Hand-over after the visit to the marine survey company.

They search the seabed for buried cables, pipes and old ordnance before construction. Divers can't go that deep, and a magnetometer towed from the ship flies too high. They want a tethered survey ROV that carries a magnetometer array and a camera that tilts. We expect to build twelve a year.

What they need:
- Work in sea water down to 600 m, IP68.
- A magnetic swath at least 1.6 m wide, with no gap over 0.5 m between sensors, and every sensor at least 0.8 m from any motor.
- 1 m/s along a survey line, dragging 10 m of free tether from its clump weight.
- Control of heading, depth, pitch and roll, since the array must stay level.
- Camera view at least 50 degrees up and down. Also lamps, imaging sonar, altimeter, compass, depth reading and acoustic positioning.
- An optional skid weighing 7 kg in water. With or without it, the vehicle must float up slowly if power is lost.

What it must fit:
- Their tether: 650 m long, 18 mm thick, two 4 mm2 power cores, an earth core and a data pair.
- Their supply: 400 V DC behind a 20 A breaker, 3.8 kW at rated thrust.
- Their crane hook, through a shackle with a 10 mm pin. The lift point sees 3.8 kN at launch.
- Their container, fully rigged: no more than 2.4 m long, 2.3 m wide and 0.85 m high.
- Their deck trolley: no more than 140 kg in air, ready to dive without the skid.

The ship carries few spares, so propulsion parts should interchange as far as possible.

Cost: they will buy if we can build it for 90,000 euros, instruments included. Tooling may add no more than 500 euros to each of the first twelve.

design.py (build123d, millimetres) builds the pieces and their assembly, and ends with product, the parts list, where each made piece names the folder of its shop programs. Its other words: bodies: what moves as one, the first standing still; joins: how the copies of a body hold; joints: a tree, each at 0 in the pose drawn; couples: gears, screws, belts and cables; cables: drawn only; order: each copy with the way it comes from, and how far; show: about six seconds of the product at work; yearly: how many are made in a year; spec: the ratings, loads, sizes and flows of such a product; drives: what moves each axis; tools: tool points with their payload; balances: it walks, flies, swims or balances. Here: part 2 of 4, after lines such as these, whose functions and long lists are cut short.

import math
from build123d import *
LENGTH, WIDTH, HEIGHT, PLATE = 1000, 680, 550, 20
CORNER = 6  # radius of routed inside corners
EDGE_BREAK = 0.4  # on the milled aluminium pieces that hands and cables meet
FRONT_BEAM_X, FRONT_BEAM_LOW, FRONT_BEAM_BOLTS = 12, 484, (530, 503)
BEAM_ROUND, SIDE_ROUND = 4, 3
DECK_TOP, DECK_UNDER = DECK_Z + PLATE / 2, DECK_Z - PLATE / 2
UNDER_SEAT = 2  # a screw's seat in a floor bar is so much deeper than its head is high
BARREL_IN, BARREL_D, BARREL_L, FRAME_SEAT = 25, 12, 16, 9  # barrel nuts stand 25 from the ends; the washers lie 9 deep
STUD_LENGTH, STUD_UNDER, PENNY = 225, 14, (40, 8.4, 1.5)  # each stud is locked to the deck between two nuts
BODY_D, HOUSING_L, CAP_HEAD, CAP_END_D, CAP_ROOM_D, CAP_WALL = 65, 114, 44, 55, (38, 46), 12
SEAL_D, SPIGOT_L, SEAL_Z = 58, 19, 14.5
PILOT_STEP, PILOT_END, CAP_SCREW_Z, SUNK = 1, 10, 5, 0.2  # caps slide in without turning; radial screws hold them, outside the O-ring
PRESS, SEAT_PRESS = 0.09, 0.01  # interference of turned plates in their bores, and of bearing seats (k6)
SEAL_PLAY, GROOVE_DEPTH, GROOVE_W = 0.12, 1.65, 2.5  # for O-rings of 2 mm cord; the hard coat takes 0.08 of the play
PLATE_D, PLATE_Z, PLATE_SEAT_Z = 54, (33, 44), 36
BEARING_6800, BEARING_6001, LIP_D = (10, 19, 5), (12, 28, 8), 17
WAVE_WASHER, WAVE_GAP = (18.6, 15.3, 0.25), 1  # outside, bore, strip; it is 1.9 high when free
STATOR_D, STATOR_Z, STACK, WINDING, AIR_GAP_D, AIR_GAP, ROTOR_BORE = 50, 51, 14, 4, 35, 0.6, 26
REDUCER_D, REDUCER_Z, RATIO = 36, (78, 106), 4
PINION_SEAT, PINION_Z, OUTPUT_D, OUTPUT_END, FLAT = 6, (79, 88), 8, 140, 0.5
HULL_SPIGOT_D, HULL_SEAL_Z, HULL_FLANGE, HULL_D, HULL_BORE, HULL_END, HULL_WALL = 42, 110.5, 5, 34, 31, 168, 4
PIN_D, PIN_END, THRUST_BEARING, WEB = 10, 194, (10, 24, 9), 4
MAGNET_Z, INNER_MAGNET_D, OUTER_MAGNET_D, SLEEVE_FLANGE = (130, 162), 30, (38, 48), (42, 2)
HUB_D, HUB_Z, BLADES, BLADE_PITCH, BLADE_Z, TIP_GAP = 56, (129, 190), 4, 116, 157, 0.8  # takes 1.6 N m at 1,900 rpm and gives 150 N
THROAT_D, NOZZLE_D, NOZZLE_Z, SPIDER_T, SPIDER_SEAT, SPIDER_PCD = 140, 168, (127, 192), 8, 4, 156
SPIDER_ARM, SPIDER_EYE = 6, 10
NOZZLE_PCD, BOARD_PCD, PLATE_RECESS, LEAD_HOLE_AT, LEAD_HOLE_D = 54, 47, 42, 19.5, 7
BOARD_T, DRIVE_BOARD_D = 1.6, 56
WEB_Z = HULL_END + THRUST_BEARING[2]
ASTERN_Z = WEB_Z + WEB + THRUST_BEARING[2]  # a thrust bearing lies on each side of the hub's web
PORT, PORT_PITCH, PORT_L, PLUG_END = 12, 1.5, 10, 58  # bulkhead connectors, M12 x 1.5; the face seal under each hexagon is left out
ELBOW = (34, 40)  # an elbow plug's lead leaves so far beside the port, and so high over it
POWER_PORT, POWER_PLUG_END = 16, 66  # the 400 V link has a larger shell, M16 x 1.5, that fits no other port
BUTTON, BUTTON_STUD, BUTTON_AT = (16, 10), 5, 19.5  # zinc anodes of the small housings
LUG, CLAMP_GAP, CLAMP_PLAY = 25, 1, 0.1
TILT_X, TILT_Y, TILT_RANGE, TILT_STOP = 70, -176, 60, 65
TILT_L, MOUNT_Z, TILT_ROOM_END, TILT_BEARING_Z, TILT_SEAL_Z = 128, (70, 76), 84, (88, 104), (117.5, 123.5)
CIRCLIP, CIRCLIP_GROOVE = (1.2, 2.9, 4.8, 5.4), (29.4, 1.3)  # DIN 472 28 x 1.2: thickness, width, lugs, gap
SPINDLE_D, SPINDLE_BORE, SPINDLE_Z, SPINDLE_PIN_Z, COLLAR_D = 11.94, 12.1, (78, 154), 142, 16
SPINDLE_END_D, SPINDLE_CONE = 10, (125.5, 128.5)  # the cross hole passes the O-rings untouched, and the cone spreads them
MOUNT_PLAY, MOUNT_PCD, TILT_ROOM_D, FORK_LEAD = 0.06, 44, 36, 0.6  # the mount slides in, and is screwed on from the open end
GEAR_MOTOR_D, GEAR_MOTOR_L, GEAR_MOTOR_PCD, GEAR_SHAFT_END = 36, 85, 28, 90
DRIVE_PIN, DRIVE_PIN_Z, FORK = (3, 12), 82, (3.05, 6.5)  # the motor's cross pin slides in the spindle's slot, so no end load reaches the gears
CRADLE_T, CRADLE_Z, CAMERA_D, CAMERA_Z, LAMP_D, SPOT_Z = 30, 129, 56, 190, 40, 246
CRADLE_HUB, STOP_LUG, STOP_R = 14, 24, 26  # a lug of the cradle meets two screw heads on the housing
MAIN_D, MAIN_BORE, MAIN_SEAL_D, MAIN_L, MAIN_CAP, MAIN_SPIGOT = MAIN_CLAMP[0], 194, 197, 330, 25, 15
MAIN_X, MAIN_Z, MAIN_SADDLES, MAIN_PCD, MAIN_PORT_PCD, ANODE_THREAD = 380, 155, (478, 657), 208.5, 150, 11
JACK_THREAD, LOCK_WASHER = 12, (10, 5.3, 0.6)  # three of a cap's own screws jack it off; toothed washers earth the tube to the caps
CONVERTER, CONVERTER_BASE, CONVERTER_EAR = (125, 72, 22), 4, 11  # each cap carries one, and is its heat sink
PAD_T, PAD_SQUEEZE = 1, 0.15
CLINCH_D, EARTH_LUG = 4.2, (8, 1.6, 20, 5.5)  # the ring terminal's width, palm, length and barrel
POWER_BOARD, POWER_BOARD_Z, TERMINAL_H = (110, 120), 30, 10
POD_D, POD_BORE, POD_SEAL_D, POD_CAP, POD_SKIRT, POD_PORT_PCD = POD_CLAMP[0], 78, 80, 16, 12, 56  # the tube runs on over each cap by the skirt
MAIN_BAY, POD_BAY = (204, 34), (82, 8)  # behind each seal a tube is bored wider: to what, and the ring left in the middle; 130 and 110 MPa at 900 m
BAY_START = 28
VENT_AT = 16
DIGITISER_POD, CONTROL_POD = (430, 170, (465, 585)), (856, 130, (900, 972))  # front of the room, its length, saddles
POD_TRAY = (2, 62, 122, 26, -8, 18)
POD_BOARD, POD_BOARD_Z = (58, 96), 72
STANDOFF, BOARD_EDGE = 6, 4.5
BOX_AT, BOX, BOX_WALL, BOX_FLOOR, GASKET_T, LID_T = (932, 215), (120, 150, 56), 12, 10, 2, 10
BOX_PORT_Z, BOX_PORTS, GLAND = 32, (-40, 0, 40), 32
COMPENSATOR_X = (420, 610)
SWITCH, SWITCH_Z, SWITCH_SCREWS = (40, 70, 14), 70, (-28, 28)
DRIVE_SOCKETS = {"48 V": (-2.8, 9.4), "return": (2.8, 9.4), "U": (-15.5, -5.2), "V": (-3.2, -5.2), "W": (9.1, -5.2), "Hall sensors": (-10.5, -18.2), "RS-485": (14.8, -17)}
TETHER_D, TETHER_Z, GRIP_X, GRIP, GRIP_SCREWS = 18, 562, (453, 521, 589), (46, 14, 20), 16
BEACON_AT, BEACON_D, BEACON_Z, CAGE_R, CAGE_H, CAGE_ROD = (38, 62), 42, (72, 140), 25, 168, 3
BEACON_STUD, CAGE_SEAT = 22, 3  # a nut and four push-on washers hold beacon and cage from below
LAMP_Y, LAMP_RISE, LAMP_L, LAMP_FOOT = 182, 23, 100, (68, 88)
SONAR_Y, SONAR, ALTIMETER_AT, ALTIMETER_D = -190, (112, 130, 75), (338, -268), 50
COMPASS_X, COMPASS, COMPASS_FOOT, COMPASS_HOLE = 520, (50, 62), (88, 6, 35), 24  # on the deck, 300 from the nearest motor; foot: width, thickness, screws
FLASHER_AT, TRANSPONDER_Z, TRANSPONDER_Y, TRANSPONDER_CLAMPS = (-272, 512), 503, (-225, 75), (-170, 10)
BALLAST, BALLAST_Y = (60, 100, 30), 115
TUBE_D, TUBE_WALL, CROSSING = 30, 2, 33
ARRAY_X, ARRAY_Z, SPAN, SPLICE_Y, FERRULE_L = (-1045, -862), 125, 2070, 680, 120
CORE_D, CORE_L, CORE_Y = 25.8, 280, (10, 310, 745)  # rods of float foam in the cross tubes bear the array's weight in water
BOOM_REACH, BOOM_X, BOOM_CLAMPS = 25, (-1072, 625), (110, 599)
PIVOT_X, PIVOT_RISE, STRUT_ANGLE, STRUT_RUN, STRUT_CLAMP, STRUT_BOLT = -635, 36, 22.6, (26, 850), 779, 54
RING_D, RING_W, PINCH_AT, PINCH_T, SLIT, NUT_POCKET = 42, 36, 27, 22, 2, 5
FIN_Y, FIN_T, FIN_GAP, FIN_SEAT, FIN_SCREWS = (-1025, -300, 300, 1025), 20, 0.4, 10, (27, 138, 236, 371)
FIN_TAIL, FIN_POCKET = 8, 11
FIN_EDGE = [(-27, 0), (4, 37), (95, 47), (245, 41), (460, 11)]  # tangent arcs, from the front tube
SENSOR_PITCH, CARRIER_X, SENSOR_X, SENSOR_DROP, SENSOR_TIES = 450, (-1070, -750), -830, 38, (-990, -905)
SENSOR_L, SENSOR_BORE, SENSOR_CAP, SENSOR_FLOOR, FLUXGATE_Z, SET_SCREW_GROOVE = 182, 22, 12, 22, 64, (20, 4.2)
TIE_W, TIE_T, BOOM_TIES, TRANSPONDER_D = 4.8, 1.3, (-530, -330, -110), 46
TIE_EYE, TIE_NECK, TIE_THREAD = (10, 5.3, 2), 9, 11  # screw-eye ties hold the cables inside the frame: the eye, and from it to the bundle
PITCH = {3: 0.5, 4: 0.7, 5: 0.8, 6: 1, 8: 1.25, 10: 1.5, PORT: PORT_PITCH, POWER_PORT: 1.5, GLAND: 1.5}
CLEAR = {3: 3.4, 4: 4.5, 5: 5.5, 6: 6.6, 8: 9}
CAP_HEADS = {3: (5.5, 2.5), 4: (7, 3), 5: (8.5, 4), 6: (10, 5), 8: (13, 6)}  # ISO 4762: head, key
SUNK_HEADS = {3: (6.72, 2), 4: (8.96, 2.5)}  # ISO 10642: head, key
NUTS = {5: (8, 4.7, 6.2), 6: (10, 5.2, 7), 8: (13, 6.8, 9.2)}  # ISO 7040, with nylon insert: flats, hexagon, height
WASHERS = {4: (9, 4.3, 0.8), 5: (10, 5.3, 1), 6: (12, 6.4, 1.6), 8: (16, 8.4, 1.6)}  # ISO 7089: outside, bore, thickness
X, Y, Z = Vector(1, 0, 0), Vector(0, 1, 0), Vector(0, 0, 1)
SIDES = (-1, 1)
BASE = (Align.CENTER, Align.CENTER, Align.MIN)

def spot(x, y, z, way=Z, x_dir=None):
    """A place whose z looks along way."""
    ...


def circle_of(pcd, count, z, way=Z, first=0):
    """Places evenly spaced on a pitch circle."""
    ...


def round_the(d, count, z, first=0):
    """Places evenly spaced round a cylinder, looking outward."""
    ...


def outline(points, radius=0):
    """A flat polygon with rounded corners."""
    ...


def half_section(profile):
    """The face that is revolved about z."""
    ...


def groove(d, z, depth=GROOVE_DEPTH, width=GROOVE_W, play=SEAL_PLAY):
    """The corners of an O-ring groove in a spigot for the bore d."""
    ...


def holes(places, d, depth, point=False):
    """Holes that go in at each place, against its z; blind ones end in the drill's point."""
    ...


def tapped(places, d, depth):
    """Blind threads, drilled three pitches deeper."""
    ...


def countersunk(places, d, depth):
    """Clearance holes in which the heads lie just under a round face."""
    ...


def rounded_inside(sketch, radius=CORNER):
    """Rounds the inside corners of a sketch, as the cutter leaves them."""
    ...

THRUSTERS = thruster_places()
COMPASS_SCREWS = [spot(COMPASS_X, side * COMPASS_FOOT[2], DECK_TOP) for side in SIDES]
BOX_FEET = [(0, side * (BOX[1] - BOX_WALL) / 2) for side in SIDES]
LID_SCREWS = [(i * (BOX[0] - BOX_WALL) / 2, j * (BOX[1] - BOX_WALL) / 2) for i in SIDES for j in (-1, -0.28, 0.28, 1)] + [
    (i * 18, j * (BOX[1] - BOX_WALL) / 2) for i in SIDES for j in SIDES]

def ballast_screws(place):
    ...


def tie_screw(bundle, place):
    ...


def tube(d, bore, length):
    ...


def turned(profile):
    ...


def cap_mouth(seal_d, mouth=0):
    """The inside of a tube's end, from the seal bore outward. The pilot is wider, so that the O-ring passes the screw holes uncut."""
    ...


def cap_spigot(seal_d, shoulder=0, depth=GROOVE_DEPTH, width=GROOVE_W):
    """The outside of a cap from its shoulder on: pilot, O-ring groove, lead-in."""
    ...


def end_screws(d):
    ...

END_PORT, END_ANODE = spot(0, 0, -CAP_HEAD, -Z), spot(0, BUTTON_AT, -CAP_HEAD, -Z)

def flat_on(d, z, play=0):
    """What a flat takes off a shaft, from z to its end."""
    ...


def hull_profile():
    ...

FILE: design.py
def make_rotor_hull():
    """The closed titanium can through which the magnets drive the propeller."""
    with BuildPart() as hull:
        revolve(half_section(hull_profile()), Axis.Z)
        holes(circle_of(NOZZLE_PCD, 4, HOUSING_L + HULL_FLANGE, first=45), CLEAR[4], HULL_FLANGE)
    return hull.part


def sleeve_profile():
    (low, high), (flange, thick), d = MAGNET_Z, SLEEVE_FLANGE, OUTER_MAGNET_D[0] + 0.08
    return [(d, low, 0.5), (d, high), (flange, high), (flange, high + thick, 0.3), (HULL_D + 0.25, high + thick, 0.3), (HULL_D + 0.25, low, 0.3)]


def make_bearing_sleeve():
    return turned(sleeve_profile())


def nozzle_foil():
    """The duct's section: diameter, z, and the radius of the arc that leads there."""
    inlet, outlet = NOZZLE_Z
    return [(THROAT_D + 9, inlet, 24.1), (NOZZLE_D - 4, inlet, 0), (NOZZLE_D, inlet + 2, 2), (NOZZLE_D, inlet + 17, 0), (NOZZLE_D - 12, outlet - 1, 188), (NOZZLE_D - 14, outlet, 0),
            (THROAT_D + 8, outlet, 0), (THROAT_D, outlet - 20, 52), (THROAT_D, inlet + 14, 0)]


def make_nozzle():
    foil = [((d / 2, z), radius) for d, z, radius in nozzle_foil()]
    with BuildPart() as nozzle:
        with BuildSketch(Plane.XZ):
            with BuildLine():
                for (start, _), (end, radius) in zip(foil[-1:] + foil, foil):
                    if radius:
                        RadiusArc(start, end, -radius)
                    else:
                        Line(start, end)
            make_face()
        revolve(axis=Axis.Z)
        tapped(circle_of(SPIDER_PCD, 4, NOZZLE_Z[0], -Z), 4, 14)
    return nozzle.part


def make_nozzle_spider():
    with BuildPart() as spider:
        with BuildSketch(Plane.XY.offset(NOZZLE_Z[0] - SPIDER_T)) as face:
            Circle(BODY_D / 2)
            for turn in (0, 90):
                Rectangle(SPIDER_PCD, SPIDER_ARM, rotation=turn)
            with PolarLocations(SPIDER_PCD / 2, 4):
                Circle(SPIDER_EYE / 2)
            Circle(HULL_D / 2 + 0.1, mode=Mode.SUBTRACT)
            rounded_inside(face)
        extrude(amount=SPIDER_T)
        holes(circle_of(SPIDER_PCD, 4, NOZZLE_Z[0]), CLEAR[4], SPIDER_T)
        screws = circle_of(NOZZLE_PCD, 4, NOZZLE_Z[0], first=45)
        holes(screws, CLEAR[4], SPIDER_T)
        holes(screws, 7.5, SPIDER_SEAT)
    return spider.part


def make_right_propeller():
    tip, (start, end) = THROAT_D / 2 - TIP_GAP, HUB_Z
    with BuildPart() as blade:
        for radius, chord, thick in ((17, 34, 7), (42, 48, 5), (57, 58, 3.8), (tip + 1, 66, 3)):
            angle = math.degrees(math.atan(BLADE_PITCH / (2 * math.pi * radius)))
            with BuildSketch(Plane((radius, 0, BLADE_Z), x_dir=Y, z_dir=X).rotated((angle, 0, 0))):
                with BuildLine():
                    for side in SIDES:
                        ThreePointArc((-chord / 2, side * 0.5), (0, side * thick / 2), (chord / 2, side * 0.5))
                        Line((side * chord / 2, -0.5), (side * chord / 2, 0.5))
                make_face()
        loft()
        Cylinder(tip, 2 * end, rotation=(0, 0, 180), align=BASE, mode=Mode.INTERSECT)
    with BuildPart() as propeller:
        revolve(half_section([(0, start), (HUB_D, start, 1), (HUB_D, WEB_Z - 2), (HUB_D - 11, end, 1.5), (0, end)]), Axis.Z)
        with PolarLocations(0, BLADES):
            add(blade.part)
        magnets, bearing, flange, flange_z = OUTER_MAGNET_D[1] + 0.3, THRUST_BEARING[1] + 0.3, SLEEVE_FLANGE[0] + 0.4, MAGNET_Z[1] + SLEEVE_FLANGE[1] + 0.1
        revolve(half_section([(0, start), (magnets, start), (magnets, MAGNET_Z[1]), (flange, MAGNET_Z[1]), (flange, flange_z), (HULL_D + 3, flange_z),
                              (HULL_D + 3, HULL_END + 1.5), (bearing, HULL_END + 1.5), (bearing, WEB_Z),
                              (PIN_D + 1.5, WEB_Z), (PIN_D + 1.5, WEB_Z + WEB), (bearing, WEB_Z + WEB), (bearing, ASTERN_Z - 3), (30, ASTERN_Z - 3), (30, end), (0, end)]), Axis.Z, mode=Mode.SUBTRACT)
    return propeller.part


def make_left_propeller():
    with BuildPart() as propeller:
        add(mirror(make_right_propeller(), Plane.XZ, mode=Mode.PRIVATE))
    return propeller.part


def make_drive_board():
    with BuildPart() as board:
        Cylinder(DRIVE_BOARD_D / 2, BOARD_T, align=BASE)
        holes(circle_of(BOARD_PCD, 2, BOARD_T), 3.2, BOARD_T)
        holes([spot(0, -LEAD_HOLE_AT, BOARD_T)], LEAD_HOLE_D, BOARD_T)
        holes([spot(*DRIVE_SOCKETS[wire], BOARD_T) for wire in ("48 V", "return", *"UVW")], 2.15, BOARD_T)
    return board.part


# ---- Camera tilt
def tilt_housing_profile():
    """The circlip takes the sea's push on the spindle, 690 N at 600 m, from the inner bearing. Both O-rings stand still in the housing."""
    seat, (inner, outer), (clip_d, clip_w) = BEARING_6001[1], TILT_BEARING_Z, CIRCLIP_GROOVE
    shoulder = outer + BEARING_6001[2] + 0.1
    seals = [corner for z in TILT_SEAL_Z for corner in groove(SPINDLE_BORE, z, -1.6, play=0)][::-1]
    return [(BODY_D, 0, 0.5), (BODY_D, TILT_L, 1), (SPINDLE_BORE, TILT_L, 0.3), *seals, (SPINDLE_BORE, shoulder + 1, 0.6), (seat - 4, shoulder + 1), (seat - 4, shoulder), (seat, shoulder),
            (seat, inner), (clip_d, inner), (clip_d, inner - clip_w), (seat, inner - clip_w), (seat, TILT_ROOM_END, 0.5), (TILT_ROOM_D, TILT_ROOM_END),
            (TILT_ROOM_D, MOUNT_Z[1]), (PLATE_D, MOUNT_Z[1]), (PLATE_D, MOUNT_Z[0] - 1, 0.5), (SEAL_D, MOUNT_Z[0] - 1), *cap_mouth(SEAL_D)]


STOP_ANGLE = TILT_STOP + math.degrees(math.asin((CRADLE_T + CAP_HEADS[5][0]) / 2 / STOP_R))
STOP_SCREWS = [Rot(0, 0, side * STOP_ANGLE) * Pos(0, STOP_R, TILT_L) for side in SIDES]


def mount_screws(z):
    return circle_of(MOUNT_PCD, 3, z, -Z, 60)


def make_tilt_housing():
    with BuildPart() as housing:
        revolve(half_section(tilt_housing_profile()), Axis.Z)
        countersunk(end_screws(BODY_D), 3, 4)
        tapped(STOP_SCREWS, 5, 13)
        tapped(mount_screws(MOUNT_Z[1]), 3, 7)
    return housing.part


def motor_mount_profile():
    return [(PLATE_D - MOUNT_PLAY, MOUNT_Z[0], 0.3), (PLATE_D - MOUNT_PLAY, MOUNT_Z[1], 0.6), (22.05, MOUNT_Z[1], 0.3), (22.05, MOUNT_Z[0], 0.3)]


def make_motor_mount():
    with BuildPart() as mount:
        revolve(half_section(motor_mount_profile()), Axis.Z)
        holes(circle_of(GEAR_MOTOR_PCD, 2, MOUNT_Z[1], first=90) + [screw * Rot(180, 0, 0) for screw in mount_screws(MOUNT_Z[1])], CLEAR[3], MOUNT_Z[1] - MOUNT_Z[0])
    return mount.part


def spindle_profile():
    (start, end), (inner, outer), seat, width = SPINDLE_Z, TILT_BEARING_Z, BEARING_6001[0] + SEAT_PRESS, BEARING_6001[2]
    return [(SPINDLE_D, start, 0.4), (SPINDLE_D, inner - 1), (seat, inner), (seat, inner + width), (COLLAR_D, inner + width, 0.3), (COLLAR_D, outer, 0.3), (seat, outer),
            (seat, outer + width), (SPINDLE_D, outer + width + 1), (SPINDLE_D, SPINDLE_CONE[0]), (SPINDLE_END_D - 0.05, SPINDLE_CONE[1]), (SPINDLE_END_D - 0.05, end, 1), (0, end),
            (0, GEAR_SHAFT_END + 1), (OUTPUT_D + 0.1, GEAR_SHAFT_END + 1), (OUTPUT_D + 0.1, start, 0.3)]


def make_tilt_spindle():
    with BuildPart() as spindle:
        revolve(half_section(spindle_profile()), Axis.Z)
        (width, depth), mouth = FORK, SPINDLE_Z[0]
        flank = [(width / 2 + FORK_LEAD, mouth), (width / 2, mouth + FORK_LEAD), (width / 2, mouth + depth)]
        extrude(Plane.YZ * outline(flank + [(-y, z) for y, z in flank[::-1]]), COLLAR_D / 2, both=True, mode=Mode.SUBTRACT)
        holes([spot(0, -7, SPINDLE_PIN_Z, -Y)], 5, 14)
    return spindle.part


def make_camera_cradle():
    """Holds camera and spot lamp, which look along -x; -y is up."""
    half, small = CAMERA_D / 2 + 9, LAMP_D / 2 + 9
    with BuildPart() as cradle:
        with BuildSketch(Plane.YZ):
            rings = [(half, CAMERA_Z - 18), (half, CAMERA_Z + 16), (small, SPOT_Z - 16), (small, SPOT_Z + 14), (14, SPOT_Z + small)]
            under, over = ([(y, CRADLE_Z), (y, SPINDLE_Z[1] - 4), *rings] for y in (STOP_LUG, CRADLE_HUB))
            add(outline(under + [(-y, z) for y, z in over[::-1]], CORNER))
            for z, d in ((CAMERA_Z, CAMERA_D), (SPOT_Z, LAMP_D)):
                with Locations((0, z)):
                    Circle(d / 2 + 0.1, mode=Mode.SUBTRACT)
        extrude(amount=CRADLE_T / 2, both=True)
        holes([spot(0, 0, CRADLE_Z, -Z)], SPINDLE_END_D, SPINDLE_Z[1] - CRADLE_Z + 0.5, point=True)
        holes([spot(0, -CRADLE_HUB, SPINDLE_PIN_Z, -Y)], 5.1, CRADLE_HUB + STOP_LUG)  # a close fit: this screw turns the cradle
        holes([spot(0, -half, CAMERA_Z, -Y), spot(0, -small, SPOT_Z, -Y)], 4, 12)
    return cradle.part


# ---- Pods
def bays(bore, length, wide, ring):
    """The corners of a tube's two bays. The ring of full wall between them stiffens it against buckling."""
    end = (length - ring) / 2
    near = [(bore, BAY_START), (wide, BAY_START), (wide, end), (bore, end)]
    return near, [(d, length - z) for d, z in near[::-1]]


def both_ends(mouth, d, bore, length, bay):
    """The profile of a tube with that mouth and that bay at each end."""
    far = [(c[0], length - c[1], *c[2:]) for c in mouth]
    return [(d, mouth[-1][1], 0.5), (d, far[-1][1], 0.5), *far[::-1], (mouth[0][0], length - SPIGOT_L - 2), (bore, length - SPIGOT_L - 4),
            *sum(bays(bore, length, *bay), [])[::-1], (bore, SPIGOT_L + 4), (mouth[0][0], SPIGOT_L + 2), *mouth]


def main_tube_profile():
    return both_ends([(MAIN_SEAL_D, 3), (MAIN_SEAL_D + 1.6, 0)], MAIN_D, MAIN_BORE, MAIN_L, MAIN_BAY)


def make_main_pod_tube():
    with BuildPart() as shell:
        revolve(half_section(main_tube_profile()), Axis.Z)
        tapped(circle_of(MAIN_PCD, 6, 0, -Z, 30) + circle_of(MAIN_PCD, 6, MAIN_L, Z, 30), 5, 12)
    return shell.part


def main_cap_profile():
    play = 0.16
    spigot = MAIN_SEAL_D - play
    return [(0, -MAIN_CAP), (MAIN_D, -MAIN_CAP, 0.5), (MAIN_D, 0, 0.5), (spigot, 0), *groove(MAIN_SEAL_D, 8, 2.5, 4, play), (spigot, MAIN_SPIGOT, 1), (180, MAIN_SPIGOT, 0.5), (180, 0), (0, 0)]


def ports(places, thickness, d=PORT):
    """Threads for connectors, valves and vents, with the hole running on."""
    holes(places, d, PORT_L + 3)
    holes(places, d - PITCH[d], thickness)


def tray_screws(z):
    thick, _, _, flange, top, rise = POD_TRAY
    return [spot(side * (flange / 2 - 3 * thick - 0.5), top + rise - 2.5 * thick, z) for side in SIDES]


def board_holes(board):
    return [(i * (board[0] / 2 - BOARD_EDGE), j * (board[1] / 2 - BOARD_EDGE)) for i in SIDES for j in SIDES]


MAIN_PORTS, LOW_PORT = circle_of(MAIN_PORT_PCD, 6, -MAIN_CAP, -Z), spot(0, -MAIN_PORT_PCD / 2, -MAIN_CAP, -Z)
CAP_BOARD, CAP_EARTH, CAP_PROBE = spot(0, 0, POWER_BOARD_Z, Z, -Y), spot(0, 76, 0), spot(18, -81, 0, Z, Y)
CAP_STANDOFFS = [CAP_BOARD * Pos(x, y, -POWER_BOARD_Z) for x, y in board_holes(POWER_BOARD)]
CONVERTER_SCREWS = [Pos(i * (CONVERTER[0] - CONVERTER_EAR + 1) / 2, j * (CONVERTER[1] - CONVERTER_EAR + 1) / 2) for i in SIDES for j in SIDES]


def make_main_pod_cap():
    with BuildPart() as cap:
        revolve(half_section(main_cap_profile()), Axis.Z)
        holes(circle_of(MAIN_PCD, 6, 0, first=30), CLEAR[5], MAIN_CAP)
        holes(circle_of(MAIN_PCD, 3, 0), 5, MAIN_CAP)
        holes(circle_of(MAIN_PCD, 3, -MAIN_CAP, -Z), CLEAR[5], MAIN_CAP - JACK_THREAD)
        ports(MAIN_PORTS, MAIN_CAP)
        ports([LOW_PORT], MAIN_CAP, POWER_PORT)
        tapped([spot(0, 0, -MAIN_CAP, -Z)], 6, ANODE_THREAD)
        tapped([*CONVERTER_SCREWS, CAP_EARTH], 4, 8)
        tapped(CAP_STANDOFFS, 3, 7)
    return cap.part


def pod_tube_profile(length):
    return both_ends(cap_mouth(POD_SEAL_D, -POD_SKIRT), POD_D, POD_BORE, length, POD_BAY)


def far_end(at, length):
    return at * Pos(0, 0, length) * Rot(0, 180, 0)


def pod_screws(d):
    """They lie between the ports."""
    return round_the(d, 5, -POD_SKIRT / 2, 270)


def pod_tube(length):
    with BuildPart() as shell:
        revolve(half_section(pod_tube_profile(length)), Axis.Z)
        countersunk([end * screw for end in (Location(), far_end(Location(), length)) for screw in pod_screws(POD_D)], 4, 6)
    return shell.part


def make_digitiser_pod_tube():
    return pod_tube(DIGITISER_POD[1])


def make_control_pod_tube():
    return pod_tube(CONTROL_POD[1])


def pod_cap_profile():
    return [(0, -POD_CAP), (POD_D, -POD_CAP, 1), (POD_D, -POD_SKIRT, 0.5), *cap_spigot(POD_SEAL_D, -POD_SKIRT), (70, SPIGOT_L, 0.5), (70, 0), (0, 0)]


def pod_ports(count):
    return circle_of(POD_PORT_PCD, count, -POD_CAP, -Z, 90)


POD_ANODE, POD_VENT = spot(0, 0, -POD_CAP, -Z), spot(0, -VENT_AT, -POD_CAP, -Z)


def pod_cap(count):
    with BuildPart() as cap:
        revolve(half_section(pod_cap_profile()), Axis.Z)
        ports(pod_ports(count), POD_CAP)
        tapped(tray_screws(0), 4, 9)
        tapped(pod_screws(POD_SEAL_D + PILOT_STEP - SEAL_PLAY), 4, 6.5)
        tapped([POD_ANODE], 4, BUTTON_STUD + 1)
        ports([POD_VENT], POD_CAP, 6)  # for the vacuum test, and to let a leaked pod's pressure off
    return cap.part


def make_five_port_cap():
    return pod_cap(5)


def make_one_port_cap():
    return pod_cap(1)


SMALL_BOARD = spot(0, POD_TRAY[4] + STANDOFF, POD_BOARD_Z, Y, X)


def make_pod_tray():
    """A plate along the pod, with a flange that is screwed to the front cap."""
    thick, width, length, flange, top, rise = POD_TRAY
    with BuildPart() as plate:
        with BuildSketch(Plane.YZ):
            add(outline([(top - thick, 0), (top + rise, 0), (top + rise, thick), (top, thick), (top, SPIGOT_L), (top - thick, SPIGOT_L)]))
        extrude(amount=flange / 2, both=True)
        bend = plate.edges().filter_by(Axis.X)
        fillet(bend.sort_by_distance((0, top, thick))[0], thick)
        fillet(plate.edges().filter_by(Axis.X).sort_by_distance((0, top - thick, 0))[0], 2 * thick)
        with Locations((0, top - thick / 2, SPIGOT_L)):
            Box(width, thick, length - SPIGOT_L, align=BASE)
        holes(tray_screws(thick), CLEAR[4], thick)
        holes([SMALL_BOARD * Pos(x, y, -STANDOFF) for x, y in board_holes(POD_BOARD)], CLINCH_D, thick)
        holes([spot(0, top, SWITCH_Z + dz, Y) for dz in SWITCH_SCREWS], CLEAR[3], thick)
    return plate.part


def bare_board(size):
    with BuildPart() as board:
        Box(*size, BOARD_T, align=BASE)
        holes([spot(x, y, BOARD_T) for x, y in board_holes(size)], 3.2, BOARD_T)
    return board.part


def make_power_board():
    return bare_board(POWER_BOARD)


def make_control_board():
    return bare_board(POD_BOARD)


def make_digitiser_board():
    return bare_board(POD_BOARD)


# ---- Tether junction box, filled with oil
BOX_SOCKETS = [spot(-BOX[0] / 2, y, BOX_PORT_Z, -X) for y in BOX_PORTS]
BOX_GLAND, BOX_ANODE = (spot(x, -BOX[1] / 2, BOX_PORT_Z, -Y) for x in (0, 38))
STRIP_SCREWS = [(0, side * 20 + 12) for side in SIDES]
BOX_EARTH, BLEED_AT = spot(-30, 6, BOX_FLOOR, Z, -Y), (38, 53)


def make_junction_box():
    with BuildPart() as box:
        with BuildSketch():
            RectangleRounded(*BOX[:2], CORNER)
        extrude(amount=BOX[2])
        with BuildSketch(Plane.XY.offset(BOX_FLOOR)):
            RectangleRounded(BOX[0] - 2 * BOX_WALL, BOX[1] - 2 * BOX_WALL, 10)
        extrude(amount=BOX[2], mode=Mode.SUBTRACT)
        rims = box.edges().group_by(Axis.Z)
        chamfer(rims[0] + rims[-1], EDGE_BREAK)
        tapped([spot(x, y, BOX[2]) for x, y in LID_SCREWS], 4, 10)
        tapped([spot(x, y, 0, -Z) for x, y in BOX_FEET], 5, 8)
        tapped([spot(x, y, BOX_FLOOR) for x, y in STRIP_SCREWS], 3, 6)
        tapped([BOX_EARTH], 4, 5.5)
        tapped([BOX_ANODE], 4, BUTTON_STUD + 1)
        holes(BOX_SOCKETS[:1], POWER_PORT, BOX_WALL + 1)
        holes(BOX_SOCKETS[1:], PORT, BOX_WALL + 1)
        holes([BOX_GLAND], GLAND, BOX_WALL + 1)
    return box.part


def box_sheet(thickness, window):
    with BuildPart() as sheet:
        with BuildSketch():
            RectangleRounded(*BOX[:2], CORNER)
            if window:
                RectangleRounded(BOX[0] - 2 * BOX_WALL, BOX[1] - 2 * BOX_WALL, 10, mode=Mode.SUBTRACT)
            with Locations(*LID_SCREWS):
                Circle(CLEAR[4] / 2, mode=Mode.SUBTRACT)
        extrude(amount=thickness)
    return sheet.part


def make_box_gasket():
    return box_sheet(GASKET_T, window=True)


def make_box_lid():
    with BuildPart() as lid:
        add(box_sheet(LID_T, window=False))
        holes([spot(*BLEED_AT, LID_T)], 4, LID_T)  # lets the air out while the oil goes in
    return lid.part


def array_tube(length):
    return tube(TUBE_D, TUBE_D - 2 * TUBE_WALL, length)


def make_boom():
    return array_tube(BOOM_X[1] - BOOM_X[0])


def make_strut():
    with BuildPart() as strut:
        add(array_tube(STRUT_RUN[1] - STRUT_RUN[0]))
        holes([spot(0, TUBE_D / 2, STRUT_BOLT - STRUT_RUN[0], Y)], CLEAR[5], TUBE_D)
    return strut.part


def make_middle_cross_tube():
    return array_tube(2 * SPLICE_Y)


def make_outer_cross_tube():
    return array_tube(SPAN / 2 - SPLICE_Y)


def ferrule_profile():
    d = TUBE_D - 2 * TUBE_WALL - 0.2
    return [(d, 0, 1), (d, FERRULE_L, 1), (20, FERRULE_L), (20, 0)]


def make_ferrule():
    return turned(ferrule_profile())


def make_tube_core():
    return turned([(0, 0), (CORE_D, 0), (CORE_D, CORE_L), (0, CORE_L)])


def make_sensor_carrier():
    return array_tube(CARRIER_X[1] - CARRIER_X[0])


def pinch_screw(ring):
    """The head's seat on a pinch ring that lies along z, slit toward +x."""
    return ring * spot(PINCH_AT, PINCH_T / 2, 0, Y)


def pinch_nut(ring):
    return ring * spot(PINCH_AT, NUT_POCKET - PINCH_T / 2, 0, -Y, Z)


def pinch_rings(rings):
    """Adds slit rings, each with a lug for an M5 screw and a pocket for its nut."""
    with Locations(*rings):
        Cylinder(RING_D / 2, RING_W)
        Box(PINCH_AT, PINCH_T, 16, align=(Align.MIN, Align.CENTER, Align.CENTER))
    with Locations(*[ring * Pos(PINCH_AT, 0, 0) for ring in rings]):
        Cylinder(8, PINCH_T, rotation=(90, 0, 0))
    for ring in rings:
        r, half = (TUBE_D + CLAMP_PLAY), RING_W / 2
        revolve(ring * half_section([(0, -half - 9), (r + 1.6, -half - 9), (r + 1.6, -half), (r, 0.8 - half), (r, half - 0.8), (r + 1.6, half), (r + 1.6, half + 9), (0, half + 9)]),
                Axis(ring), mode=Mode.SUBTRACT)
        add(ring * Pos(0, -SLIT / 2, -half) * Solid.make_box(PINCH_AT + 9, SLIT, RING_W), mode=Mode.SUBTRACT)
        holes([pinch_screw(ring)], CLEAR[5], PINCH_T)
        extrude(pinch_nut(ring) * hexagon(NUTS[5][0] + 0.3), NUT_POCKET + 1, mode=Mode.SUBTRACT)


def hexagon(flats):
    with BuildSketch() as sketch:
        RegularPolygon(flats / 2, 6, major_radius=False)
    return sketch.face()


CROSS_RINGS = [spot(0, 0, 0, Y, X), spot(0, 0, CROSSING, X, Y)]  # the lower tube runs along y, the upper one along x
COLLAR_RING = spot(0, 0, 0, X, -Z)


def make_cross_clamp():
    with BuildPart() as clamp:
        with Locations((0, 0, CROSSING / 2)):
            Cylinder(RING_W / 2 - 1, CROSSING - 12)
        pinch_rings(CROSS_RINGS)
    return clamp.part


def make_strut_collar():
    with BuildPart() as collar:
        with BuildSketch(Plane.XZ):
            with Locations((0, PIVOT_RISE)):
                Circle(13)
            Rectangle(26, PIVOT_RISE, align=(Align.CENTER, Align.MIN))
        extrude(amount=6, both=True)
        pinch_rings([COLLAR_RING])
        holes([spot(0, 6, PIVOT_RISE, Y)], CLEAR[6], 12)
    return collar.part


def make_strut_socket():
    """Its fork turns on the collar's tongue at the origin; the strut leaves along z."""
    floor = STRUT_RUN[0]
    with BuildPart() as socket:
        with BuildSketch(Plane.XZ):
            Circle(13)
            Rectangle(26, floor, align=(Align.CENTER, Align.MIN))
        extrude(amount=13, both=True)
        Box(30, 12.3, 2 * 17, mode=Mode.SUBTRACT)
        revolve(half_section([(0, floor - 6), (TUBE_D, floor - 6), (RING_D - 2, floor + 4), (RING_D - 2, floor + 45, 1), (TUBE_D + 0.3, floor + 45, 0.8), (TUBE_D + 0.3, floor), (0, floor)]), Axis.Z)
        with Locations((0, 0, STRUT_BOLT)):
            Cylinder(7, RING_D, rotation=(90, 0, 0))
        holes([spot(0, 0, floor + 45)], TUBE_D + 0.3, 45)
        core = TUBE_D - 2 * TUBE_WALL - 0.3  # keeps the bolt from crushing the tube
        revolve(half_section([(0, floor), (core, floor), (core, floor + 40, 1), (0, floor + 40)]), Axis.Z)
        holes([spot(0, RING_D / 2, STRUT_BOLT, Y)], CLEAR[5], RING_D)
        holes([spot(0, 13, 0, Y)], CLEAR[6], 26)
    return socket.part

def fin_half(upper):
    """Half a fin, with the front tube at the origin and its edge toward +y."""
    with BuildPart() as half:
        with BuildSketch() as face:
            with BuildLine():
                heading = Y
                for ends in zip(FIN_EDGE, FIN_EDGE[1:]):
                    heading = TangentArc(*ends, tangent=heading) % 1
                Polyline(FIN_EDGE[-1], (FIN_EDGE[-1][0], 0), FIN_EDGE[0])
            make_face()
            fillet(face.vertices().group_by(Axis.X)[-1].sort_by(Axis.Y)[-1], FIN_TAIL)
            split(bisect_by=Plane.XZ.offset(-FIN_GAP / 2), keep=Keep.BOTTOM)
            with Locations(*[(x - ARRAY_X[0], 0) for x in ARRAY_X]):
                Circle((TUBE_D + CLAMP_PLAY) / 2, mode=Mode.SUBTRACT)
        extrude(amount=FIN_T / 2, both=True)
        if upper:
            holes([spot(x, 0, 0, -Y) for x in FIN_SCREWS], CLEAR[5], FIN_SEAT)
            holes([spot(x, FIN_SEAT, 0, -Y) for x in FIN_SCREWS], FIN_POCKET, 50)
        else:
            tapped([spot(x, FIN_GAP / 2, 0, -Y) for x in FIN_SCREWS], 5, 17)
    return half.part


def make_upper_fin_half():
    return fin_half(upper=True)


def make_lower_fin_half():
    return fin_half(upper=False)


def sensor_tube_profile():
    floor = SENSOR_L - SENSOR_FLOOR
    return [(TUBE_D, 0, 0.5), (TUBE_D, SENSOR_L, 2), (0, SENSOR_L), (0, floor + 0.3 * (SENSOR_BORE - 1)), (SENSOR_BORE - 1, floor), (SENSOR_BORE - 1, SPIGOT_L + 2), (SENSOR_BORE, SPIGOT_L + 2),
            *cap_mouth(SENSOR_BORE)]


SENSOR_SCREWS = round_the(TUBE_D, 3, CAP_SCREW_Z, 30)


def make_sensor_tube():
    with BuildPart() as shell:
        revolve(half_section(sensor_tube_profile()), Axis.Z)
        holes(SENSOR_SCREWS, 4, 5)
    return shell.part


def sensor_cap_profile():
    """Three set screws in the tube's wall reach into the pilot's groove."""
    (root, width), (shoulder, *spigot) = SET_SCREW_GROOVE, cap_spigot(SENSOR_BORE, 0, 1.2, 2)
    return [(TUBE_D, -SENSOR_CAP, 1), (TUBE_D, 0, 0.5), shoulder, *groove(shoulder[0], CAP_SCREW_Z, (shoulder[0] - root) / 2, width, 0), *spigot,
            (PORT - PORT_PITCH, SPIGOT_L), (PORT - PORT_PITCH, 1), (PORT, 1), (PORT, -SENSOR_CAP)]


def make_sensor_cap():
    return turned(sensor_cap_profile())


def make_sensor_spacer():
    """Lies between the sensor, whose axis is z, and its carrier."""
    with BuildPart() as spacer:
        with BuildSketch():
            with Locations((0, SENSOR_DROP / 2)):
                Rectangle(22, 22)
            with Locations((0, 0), (0, SENSOR_DROP)):
                Circle(TUBE_D / 2, mode=Mode.SUBTRACT)
        extrude(amount=8, both=True)
    return spacer.part


# ---- Bought parts, to their outer sizes
def make_cap_screw(d, length):
    head, key = CAP_HEADS[d]
    with BuildPart() as screw:
        revolve(half_section([(0, -length), (d, -length, 0.1 * d), (d, 0), (head, 0), (head, d, 0.1 * d), (0, d)]), Axis.Z)
        extrude(Pos(0, 0, d) * hexagon(key), -0.55 * d, mode=Mode.SUBTRACT)
    return screw.part


def make_countersunk_screw(d, length):
    head, key = SUNK_HEADS[d]
    with BuildPart() as screw:
        revolve(half_section([(0, -length), (d, -length, 0.1 * d), (d, (d - head) / 2), (head, 0), (0, 0)]), Axis.Z)
        extrude(hexagon(key), -0.44 * d, mode=Mode.SUBTRACT)
    return screw.part


def make_set_screw(d, length):
    with BuildPart() as screw:
        revolve(half_section([(0, -length), (d, -length, 0.12 * d), (d, 0), (0, 0)]), Axis.Z)
        extrude(hexagon(d / 2), -0.45 * d, mode=Mode.SUBTRACT)
    return screw.part


def make_nut(d):
    flats, body, height = NUTS[d]
    with BuildPart() as nut:
        extrude(hexagon(flats), body)
        revolve(half_section([(0, body), (0.94 * flats, body), (0.94 * flats, height, 0.07 * flats), (0, height)]), Axis.Z)
        Hole(d / 2)
    return nut.part


def make_stud():
    return turned([(0, -STUD_LENGTH), (8, -STUD_LENGTH, 0.8), (8, 0, 0.8), (0, 0)])


def make_barrel_nut():
    with BuildPart() as nut:
        revolve(half_section([(0, -BARREL_L / 2), (BARREL_D, -BARREL_L / 2, 0.5), (BARREL_D, BARREL_L / 2), (0, BARREL_L / 2)]), Axis.Z)
        holes([spot(BARREL_D, 0, 0, X)], 8, 2 * BARREL_D)
        with Locations((0, 0, BARREL_L / 2)):
            Box(BARREL_D, 1.5, 3, mode=Mode.SUBTRACT)
    return nut.part


def make_hexagon_standoff():
    flats = 5.5
    with BuildPart() as standoff:
        Cylinder(0.59 * flats, POWER_BOARD_Z, align=BASE)
        chamfer(standoff.edges().filter_by(GeomType.CIRCLE), 0.08 * flats)
        extrude(Rot(0, 0, 30) * hexagon(flats), POWER_BOARD_Z, mode=Mode.INTERSECT)
        revolve(half_section([(0, -6), (3, -6, 0.3), (3, -0.75), (2.35, -0.75), (2.35, 0), (0, 0)]), Axis.Z)
        holes([spot(0, 0, POWER_BOARD_Z)], 3, 6)
    return standoff.part


def make_wave_washer():
    outside, bore, strip = WAVE_WASHER
    wave, turns = (WAVE_GAP - strip) / 2, [math.radians(a) for a in range(0, 360, 10)]
    rims = [Edge.make_spline([(d / 2 * math.cos(a), d / 2 * math.sin(a), wave + wave * math.cos(3 * a)) for a in turns], periodic=True) for d in (bore, outside)]
    with BuildPart() as washer:
        extrude(Face.make_surface_from_curves(*rims), amount=strip, dir=Z)
    return washer.part


def make_bore_circlip():
    (thick, width, lug, gap), outer = CIRCLIP, CIRCLIP_GROOVE[0] / 2
    with BuildPart() as ring:
        with BuildSketch():
            Circle(outer)
            with Locations((0, -0.2 * width)):
                Circle(outer - 0.8 * width, mode=Mode.SUBTRACT)
            with Locations(*[(side * (gap / 2 + 2), lug - outer - 1.2) for side in SIDES]):
                Circle(2)
                Circle(1, mode=Mode.SUBTRACT)
            Rectangle(gap - 0.2, 2 * outer, align=(Align.CENTER, Align.MAX), mode=Mode.SUBTRACT)
        extrude(amount=thick)
    return ring.part


def make_drive_pin():
    d, length = DRIVE_PIN
    return turned([(0, 0), (d, 0, 0.3), (d, length, 0.3), (0, length)])


def make_earth_lug():
    width, palm, length, barrel = EARTH_LUG
    end = length - width / 2
    with BuildPart() as lug:
        with BuildSketch():
            Circle(width / 2)
            add(outline([(0, -width / 2), (width / 2, -width / 2), (end - 7, -1.5), (end - 7, 1.5), (width / 2, width / 2), (0, width / 2)]))
            Circle(WASHERS[4][1] / 2, mode=Mode.SUBTRACT)
        extrude(amount=palm)
        with Locations(spot(end - 8, 0, barrel / 2 + 0.05, X)):
            Cylinder(barrel / 2, 8, align=BASE)
    return lug.part


def make_push_on_washer():
    return turned([(9.7, 0), (9.7, 0.25), (6.5, 0.25), (CAGE_ROD, 1.3), (CAGE_ROD, 1.05), (6.4, 0)])


def make_o_ring(bore, cord):
    with BuildPart() as ring:
        Torus((bore + cord) / 2, cord / 2)
    return ring.part


def make_inner_ring(bearing):
    bore, outside, width = bearing
    return tube(bore + 0.32 * (outside - bore), bore, width)


def make_outer_ring(bearing):
    bore, outside, width = bearing
    land, shield = outside - 0.3 * (outside - bore), bore + 0.32 * (outside - bore) + 0.1
    return turned([(outside, 0), (outside, width), (land, width), (land, width - 0.3), (shield, width - 0.3), (shield, 0.3), (land, 0.3), (land, 0)])


def make_thrust_shaft_washer():
    return tube(THRUST_BEARING[1] - 0.4, THRUST_BEARING[0], 2.5)


def make_thrust_housing_washer():
    bore, outside, height = THRUST_BEARING
    return turned([(outside - 3, 2.5), (outside - 3, height - 2.5), (outside, height - 2.5), (outside, height), (bore + 1, height), (bore + 1, height - 2.5), (bore + 3, height - 2.5), (bore + 3, 2.5)])


def make_e_clip():
    with BuildPart() as clip:
        with BuildSketch():
            Circle(8)
            Circle(4, mode=Mode.SUBTRACT)
            add(outline([(0, -3.3), (3, -3.3), (9, -5), (9, 5), (3, 3.3), (0, 3.3)]), mode=Mode.SUBTRACT)
        extrude(amount=1)
    return clip.part


def make_motor_stator():
    outer, inner, top = STATOR_D - 3.2, AIR_GAP_D + 2.6, STATOR_Z + STACK
    return turned([(outer, STATOR_Z - WINDING, 1.2), (outer, STATOR_Z), (STATOR_D, STATOR_Z), (STATOR_D, top), (outer, top), (outer, top + WINDING, 1.2), (inner, top + WINDING, 1.2),
                   (inner, top), (AIR_GAP_D, top), (AIR_GAP_D, STATOR_Z), (inner, STATOR_Z), (inner, STATOR_Z - WINDING, 1.2)])


def make_motor_rotor():
    d, low, high = AIR_GAP_D - 2 * AIR_GAP, STATOR_Z - 2, STATOR_Z + STACK + 2
    return turned([(d, low), (d, high), (ROTOR_BORE, high), (ROTOR_BORE, low)])


def d_hole(d, low, high):
    """A hole with a flat, for the shaft d."""
    add(Pos(0, 0, low) * Solid.make_cylinder(d / 2 + 0.01, high - low) - flat_on(d, low, 0.02), mode=Mode.SUBTRACT)


def make_reducer_case():
    low, high = REDUCER_Z
    return turned([(REDUCER_D - 0.04, low, 0.5), (REDUCER_D - 0.04, high), (OUTPUT_D + 0.1, high), (OUTPUT_D + 0.1, low + 16), (30, low + 16), (30, low + 0.8), (13, low + 0.8), (13, low)])


def make_reducer_pinion():
    with BuildPart() as pinion:
        with Locations((0, 0, PINION_Z[0])):
            Cylinder(5, PINION_Z[1] - PINION_Z[0], align=BASE)
        d_hole(PINION_SEAT, *PINION_Z)
    return pinion.part


def make_reducer_carrier():
    low, high = PINION_Z[0] + 0.3, REDUCER_Z[0] + 15.9
    with BuildPart() as carrier:
        revolve(half_section([(29.6, low), (29.6, high), (OUTPUT_D, high), (OUTPUT_D, OUTPUT_END, 0.5), (0, OUTPUT_END), (0, PINION_Z[1] + 0.5), (10.4, PINION_Z[1] + 0.5), (10.4, low)]), Axis.Z)
        add(flat_on(OUTPUT_D, MAGNET_Z[0] - 10), mode=Mode.SUBTRACT)
    return carrier.part


def make_inner_magnet_rotor():
    low, high = MAGNET_Z
    with BuildPart() as rotor:
        revolve(half_section([(0, low - 10), (16, low - 10), (16, low), (INNER_MAGNET_D, low), (INNER_MAGNET_D, high), (0, high)]), Axis.Z)
        d_hole(OUTPUT_D, low - 10, OUTPUT_END + 0.5)
    return rotor.part


def make_outer_magnet_rotor():
    (bore, d), (low, high) = OUTER_MAGNET_D, MAGNET_Z
    return turned([(d, low), (d, high, 0.5), (bore, high), (bore, low, 0.5)])


def hexagon_fitting(flats, height, profile):
    """A threaded fitting whose hexagon stands on z = 0."""
    with BuildPart() as fitting:
        extrude(hexagon(flats), height)
        revolve(half_section(profile), Axis.Z)
    return fitting.part


def make_bulkhead_connector():
    return hexagon_fitting(19, 8, [(0, -PORT_L), (PORT, -PORT_L, 0.8), (PORT, 8), (15.5, 8), (15.5, 28, 1), (0, 28)])


def make_plug():
    return turned([(20, 10, 1), (20, 40), (16, 43), (11, PLUG_END), (0, PLUG_END), (0, 28), (15.5, 28), (15.5, 10)])


def make_elbow_plug():
    reach, height = ELBOW
    with BuildPart() as elbow:
        revolve(half_section([(20, 10, 1), (20, 30), (18, 31), (18, height + 8, 3), (0, height + 8), (0, 28), (15.5, 28), (15.5, 10)]), Axis.Z)
        add(spot(0, 0, height, X) * turned([(0, 0), (14, 0), (14, 16), (11, reach), (0, reach)]))
    return elbow.part


def make_power_connector():
    return hexagon_fitting(24, 8, [(0, -PORT_L), (POWER_PORT, -PORT_L, 0.8), (POWER_PORT, 8), (22, 8), (22, 30, 1), (0, 30)])


def make_power_plug():
    return turned([(28, 10, 1), (28, 44), (20, 48), (14, POWER_PLUG_END), (0, POWER_PLUG_END), (0, 30), (22, 30), (22, 10)])


def make_relief_valve():
    return hexagon_fitting(22, 8, [(0, -PORT_L), (POWER_PORT, -PORT_L, 0.8), (POWER_PORT, 8), (19, 8), (19, 26, 1), (6, 26), (6, 22), (0, 22)])


def make_vent_plug():
    return hexagon_fitting(19, 8, [(0, -PORT_L), (PORT, -PORT_L, 0.8), (PORT, 8), (15, 8), (15, 16, 1), (0, 16)])


def make_depth_sensor():
    return hexagon_fitting(19, 8, [(0, -PORT_L), (PORT, -PORT_L, 0.8), (PORT, 8), (17, 8), (17, 22, 1), (4, 22), (4, 18), (0, 18)])


def make_hose_fitting():
    with BuildPart() as fitting:
        add(hexagon_fitting(17, 8, [(0, -PORT_L), (PORT, -PORT_L, 0.8), (PORT, 8), (14, 8), (14, 26, 1), (0, 26)]))
        Hole(2.5)
    return fitting.part


def make_tether_gland():
    with BuildPart() as gland:
        add(hexagon_fitting(36, 10, [(0, -PORT_L), (GLAND, -PORT_L, 1), (GLAND, 10), (35, 10), (35, 30), (26, 38), (0, 38)]))
        Hole(TETHER_D / 2)
    return gland.part


def make_terminal_strip():
    with BuildPart() as strip:
        Box(19, 59, 7, align=BASE)
        with GridLocations(0, 10, 1, 6):
            with GridLocations(9.6, 0, 2, 1):
                Cylinder(3.2, 15.5, align=BASE)
        holes([spot(0, side * 20, 7) for side in SIDES], 3.2, 7)
    return strip.part


def make_compensator():
    length = COMPENSATOR_X[1] - COMPENSATOR_X[0]
    return turned([(0, -25), (10, -25), (10, 0), (POD_D, 0, 4), (POD_D, length, 4), (14, length), (14, length + 20, 1), (0, length + 20)])


def make_leak_probe():
    with BuildPart() as probe:
        Box(8, 14, 3, align=BASE)
    return probe.part


def make_converter():
    """Its four screws lie in recessed corners, far under the board."""
    with BuildPart() as converter:
        Box(*CONVERTER, align=BASE)
        chamfer(converter.edges().group_by(Axis.Z)[-1], 2)
        with Locations((0, 0, CONVERTER_BASE)):
            with GridLocations(*CONVERTER[:2], 2, 2):
                Box(2 * CONVERTER_EAR, 2 * CONVERTER_EAR, CONVERTER[2], align=BASE, mode=Mode.SUBTRACT)
        holes([screw * Pos(0, 0, CONVERTER_BASE) for screw in CONVERTER_SCREWS], CLEAR[4], CONVERTER_BASE)
    return converter.part


def make_converter_pad():
    with BuildPart() as pad:
        Box(*CONVERTER[:2], PAD_T, align=BASE)
        holes([screw * Pos(0, 0, PAD_T) for screw in CONVERTER_SCREWS], CLEAR[4], PAD_T)
    return pad.part


def make_network_switch():
    with BuildPart() as switch:
        Box(*SWITCH, align=BASE)
        holes([spot(0, y, 0, -Z) for y in SWITCH_SCREWS], 3, 6)
    return switch.part


def make_gear_motor():
    front = MOUNT_Z[0]
    rear = front - GEAR_MOTOR_L
    with BuildPart() as motor:
        revolve(half_section([(0, rear), (32, rear, 1), (32, rear + 12), (GEAR_MOTOR_D - 1, rear + 12), (GEAR_MOTOR_D - 1, front - 38), (GEAR_MOTOR_D, front - 38), (GEAR_MOTOR_D, front), (22, front),
                              (22, front + 2), (OUTPUT_D + 0.1, front + 2), (OUTPUT_D + 0.1, front - 10), (0, front - 10)]), Axis.Z)
        holes(circle_of(GEAR_MOTOR_PCD, 2, front, first=90), 3, 7)
    return motor.part


def make_gear_motor_shaft():
    with BuildPart() as shaft:
        revolve(half_section([(0, MOUNT_Z[0] - 9.9), (OUTPUT_D, MOUNT_Z[0] - 9.9), (OUTPUT_D, GEAR_SHAFT_END, 0.5), (0, GEAR_SHAFT_END)]), Axis.Z)
        holes([spot(OUTPUT_D, 0, DRIVE_PIN_Z, X)], DRIVE_PIN[0], 2 * OUTPUT_D)
    return shaft.part


def instrument(d, length):
    """A round housing with its window's seat at z = 6 and its lead at the far end."""
    return [(0, 6), (d - 10, 6), (d - 10, 0), (d + 4, 0, 1), (d + 4, 14), (d, 16), (d, length - 8, 4), (12, length - 8), (10, length), (0, length)]


def make_window(d):
    return turned([(0, 1), (d - 10, 1), (d - 10, 6), (0, 6)])


def make_camera():
    return turned(instrument(CAMERA_D, LAMP_L))


def make_spot_lamp():
    return turned(instrument(LAMP_D, LAMP_L))


def make_flood_lamp():
    with BuildPart() as lamp:
        revolve(half_section(instrument(LAMP_D, LAMP_L)), Axis.Z)
        with Locations((0, -LAMP_RISE, sum(LAMP_FOOT) / 2 - 1)):
            Box(16, 10, 32, align=(Align.CENTER, Align.MIN, Align.CENTER))
        holes([spot(0, -LAMP_RISE, z, -Y) for z in LAMP_FOOT], 5, 7)
    return lamp.part


SONAR_LEAD = spot(SONAR[0] / -2 + 26, SONAR[1] / 2, 22, Y)


def make_sonar():
    with BuildPart() as sonar:
        with BuildSketch():
            with Locations((26 - SONAR[0] / 2, 0)):
                RectangleRounded(*SONAR[:2], 25)
        extrude(amount=SONAR[2])
        fillet(sonar.edges().group_by(Axis.Z)[-1], 8)
        with Locations(SONAR_LEAD):
            Cylinder(7, 36)
        holes([spot(0, side * 40, 0, -Z) for side in SIDES], 5, 8)
    return sonar.part


def make_altimeter():
    with BuildPart() as altimeter:
        revolve(half_section([(0, -PLATE), (ALTIMETER_D, -PLATE, 1), (ALTIMETER_D, 0), (78, 0), (78, 8, 1), (ALTIMETER_D, 8), (ALTIMETER_D, 22, 5), (14, 22), (11, 32), (0, 32)]), Axis.Z)
        holes([spot(0, side * 33, 8) for side in SIDES], CLEAR[5], 8)
    return altimeter.part


def make_compass():
    """Its two screws set it square to the vehicle; its lead leaves downward."""
    (d, height), (width, thick, _) = COMPASS, COMPASS_FOOT
    with BuildPart() as compass:
        revolve(half_section([(0, -PLATE), (10, -PLATE), (14, 0), (d, 0), (d, height, 4), (0, height)]), Axis.Z)
        with BuildSketch():
            SlotOverall(width, d / 2, rotation=90)
        extrude(amount=thick)
        holes([Pos(-COMPASS_X, 0, thick - DECK_TOP) * screw for screw in COMPASS_SCREWS], CLEAR[5], thick)
    return compass.part


def make_beacon():
    low, high = BEACON_Z
    return turned([(0, -BEACON_STUD), (8, -BEACON_STUD, 0.8), (8, 0), (16, 0), (16, 5), (9, 5), (9, low - 16), (15, low - 14), (15, low), (BEACON_D, low, 2), (BEACON_D, high, 5), (0, high)])


def make_flasher():
    with BuildPart() as flasher:
        Box(52, 72, 44, align=(Align.MIN, Align.CENTER, Align.CENTER))
        fillet(flasher.edges().filter_by(Axis.X), 10)
        holes([spot(0, 15 + side * 12, 4, -X) for side in SIDES], 5, 8)
    return flasher.part


def transponder_profile():
    (start, end), d = TRANSPONDER_Y, TRANSPONDER_D
    waists = [corner for y in TRANSPONDER_CLAMPS for corner in ((d, y - 17, 2), (TUBE_D, y - 17), (TUBE_D, y + 17), (d, y + 17, 2))]
    return [(0, start), (14, start), (14, start + 15), (d, start + 15, 4), *waists, (d, end - 40), (0, end - 40)]


def make_transponder():
    return turned(transponder_profile())


def make_transponder_head():
    end = TRANSPONDER_Y[1]
    return turned([(0, end - 40), (TRANSPONDER_D, end - 40), (TRANSPONDER_D, end, 8), (0, end)])


def make_fluxgate():
    return turned([(0, FLUXGATE_Z), (SENSOR_BORE - 1.2, FLUXGATE_Z, 1), (SENSOR_BORE - 1.2, SENSOR_L - SENSOR_FLOOR), (0, SENSOR_L - SENSOR_FLOOR)])


def make_anode():
    return turned([(0, -9), (6, -9), (6, 0), (40, 0), (36, 22, 3), (0, 22)])


def make_button_anode():
    d, height = BUTTON
    return turned([(0, -BUTTON_STUD), (4, -BUTTON_STUD, 0.4), (4, 0), (d, 0), (d, height, 1.5), (0, height)])


def make_ballast():
    with BuildPart() as block:
        Box(*BALLAST, align=BASE)
        chamfer(block.edges().group_by(Axis.Z)[-1], 3)
        holes(ballast_screws(Location()), 6, 14)
    return block.part


def make_shackle_bow():
    """Its pin runs along y through the origin."""
    with BuildPart() as bow:
        with BuildLine(Plane.YZ) as path:
            Spline((-13, 6), (-21, 42), (0, 66), (21, 42), (13, 6), tangents=((0, 1), (0, -1)))
        with BuildSketch(Plane((0, -13, 6))):
            Circle(4.5)
        sweep(path=path.line)
        with Locations(*[(0, side * 13, 0) for side in SIDES]):
            Cylinder(10.5, 10, rotation=(90, 0, 0))
        holes([spot(0, 20, 0, Y)], 10, 40)
    return bow.part


def make_shackle_pin():
    return turned([(0, -19), (10, -19, 1), (10, 18), (16, 18), (16, 24, 1), (7, 24), (7, 34, 1), (0, 34)])


def cable_tie(inside, head, tail, width=TIE_W):
    """A tie drawn tight round the face inside, with its head at the +y end, head from the origin."""
    with BuildPart() as tie:
        with BuildSketch():
            add(inside)
            offset(amount=TIE_T)
            with Locations((0, head)):
                Rectangle(6, 5, align=(Align.CENTER, Align.MIN))
                Rectangle(TIE_T, tail, align=(Align.CENTER, Align.MIN))
            add(inside, mode=Mode.SUBTRACT)
        extrude(amount=width / 2, both=True)
    return tie.part


def make_sensor_tie():
    return cable_tie(Pos(0, SENSOR_DROP / 2) * SlotCenterToCenter(SENSOR_DROP, TUBE_D, rotation=90), SENSOR_DROP + TUBE_D / 2, 6)


def make_boom_tie():
    return cable_tie(Pos(0, -7) * SlotCenterToCenter(14, TUBE_D, rotation=90), TUBE_D / 2, 50)


def make_transponder_tie():
    return cable_tie(Circle(TRANSPONDER_D / 2), TRANSPONDER_D / 2, 105)


def make_beam_tie():
    """Lies round the front beam, with its head on the rounded face."""
    with BuildSketch() as section:
        Rectangle(HEIGHT - FRONT_BEAM_LOW, PLATE)
        fillet(section.vertices().group_by(Axis.Y)[-1], BEAM_ROUND)
    return cable_tie(section.sketch, PLATE / 2, 14)


def make_eye_tie(bundle):
    """The bundle runs along y, over the origin."""
    (eye, bore, thick), screw, r = TIE_EYE, tie_screw(bundle, Location()), bundle / 2
    with BuildPart() as tie:
        with BuildSketch(Plane.XZ):
            with Locations((0, r + TIE_T)):
                Circle(r + TIE_T)
            Rectangle(r + TIE_NECK, TIE_T, align=Align.MIN)
            with Locations((r - 1, 0)):
                Rectangle(5, 5, align=Align.MIN)
            with Locations((0, r + TIE_T)):
                Circle(r, mode=Mode.SUBTRACT)
        extrude(amount=TIE_W / 2, both=True)
        with Locations(screw):
            Cylinder(eye / 2, thick, align=BASE)
        holes([screw * Pos(0, 0, thick)], bore, thick)
    return tie.part


def make_crossing_tie():
    """Lies slantwise round two tubes that cross, the lower one at the origin."""
    r, reach = TUBE_D / 2, TUBE_D / math.sqrt(2) + TIE_W / 2
    return cable_tie(Pos(0, r) * RectangleRounded(2 * reach, 2 * TUBE_D, r + 2), 3 * r, 6)


# ---- Assembly: put() gives a copy its place and its step in the order
PLACES, JOINS, BODIES, ORDER = {}, [], {"frame": []}, []


def way_of(place, way=Z):
    return [round(v, 5) + 0 for v in (place * Pos(way)).position - place.position]


def point_of(place, x=0, y=0, z=0):
    return [round(v, 2) + 0 for v in (place * Pos(x, y, z)).position]


def copy_of(piece, place, body=None):
    PLACES.setdefault(piece, []).append(place)
    name = f"{piece}-{len(PLACES[piece])}"
    if body:
        BODIES.setdefault(body, []).append(name)
    return name


def put(steps, piece, place, way=Z, travel=60, body=None, **words):
    """One copy, which comes from way, taken in its own coordinates."""
    name = copy_of(piece, place, body)
    steps.append({"put": [name], **(words or {"from": way_of(place, way), "travel": travel})})
    return name


def put_all(steps, piece, places, way=Z, travel=60, body=None):
    """Several copies; those that come from one side share a step."""
    names, sides = [copy_of(piece, place, body) for place in places], {}
    for name, place in zip(names, places):
        sides.setdefault(tuple(way_of(place, way)), []).append(name)
    steps += [{"put": some, "from": list(side), "travel": travel} for side, some in sides.items()]
    return names


def put_unit(steps, parts, place, way=Z, travel=60):
    """The parts (piece, body) of a bought unit."""
    names = [copy_of(piece, place, body) for piece, body in parts]
    steps.append({"put": names, "from": way_of(place, way), "travel": travel})
    return names


def put_group(steps, name, group, way, travel, place=Location()):
    steps += [{"group": name, "steps": group}, {"put": ["@" + name], "from": way_of(place, way), "travel": travel}]


def screws(steps, d, length, places, body=None):
    """Those that go into metal and don't earth it are set with medium thread lock, which isn't listed as a join."""
    return put_all(steps, f"Screw M{d}x{length}", places, travel=length + 5, body=body)


def sunk_screws(steps, d, length, places):
    put_all(steps, f"Countersunk screw M{d}x{length}", [place * Pos(0, 0, -SUNK) for place in places], travel=length + 5)


def under_screws(steps, d, length, places):
    """In the sunk seats of a floor bar."""
    screws(steps, d, length, washers(steps, d, [place * Pos(0, 0, -d - UNDER_SEAT) for place in places]))


def put_ties(steps, ties, frame=Location()):
    """They are screwed on open, and drawn tight once the cables are laid."""
    for _, bundle, place in ties:
        put(steps, f"Eye tie {bundle}", frame * place, travel=10)
    screws(steps, 5, 12, [frame * tie_screw(bundle, place) * Pos(0, 0, TIE_EYE[2]) for _, bundle, place in ties])


def washers(steps, d, places):
    """Lays a washer on each place, and gives the places on top of them."""
    put_all(steps, f"Washer M{d}", places, travel=15)
    return [place * Pos(0, 0, WASHERS[d][2]) for place in places]


def join(kind, first, *others):
    JOINS.extend([first, other, kind] for other in others)


def connect(steps, places, plug="Plug"):
    put_all(steps, "Bulkhead connector", places, travel=20)
    put_all(steps, plug, places, travel=25)


def aimed(port, way):
    """The place of an elbow plug whose lead leaves toward way."""
    axis = Plane(port).z_dir
    return spot(*port.position, axis, way - axis * way.dot(axis))


END_PLUGS = {name: aimed(at * END_PORT, {"bow": -Y * side, "stern": -Z * side, "vertical": X}[name.split()[1]]) for name, at, side, _ in THRUSTERS}
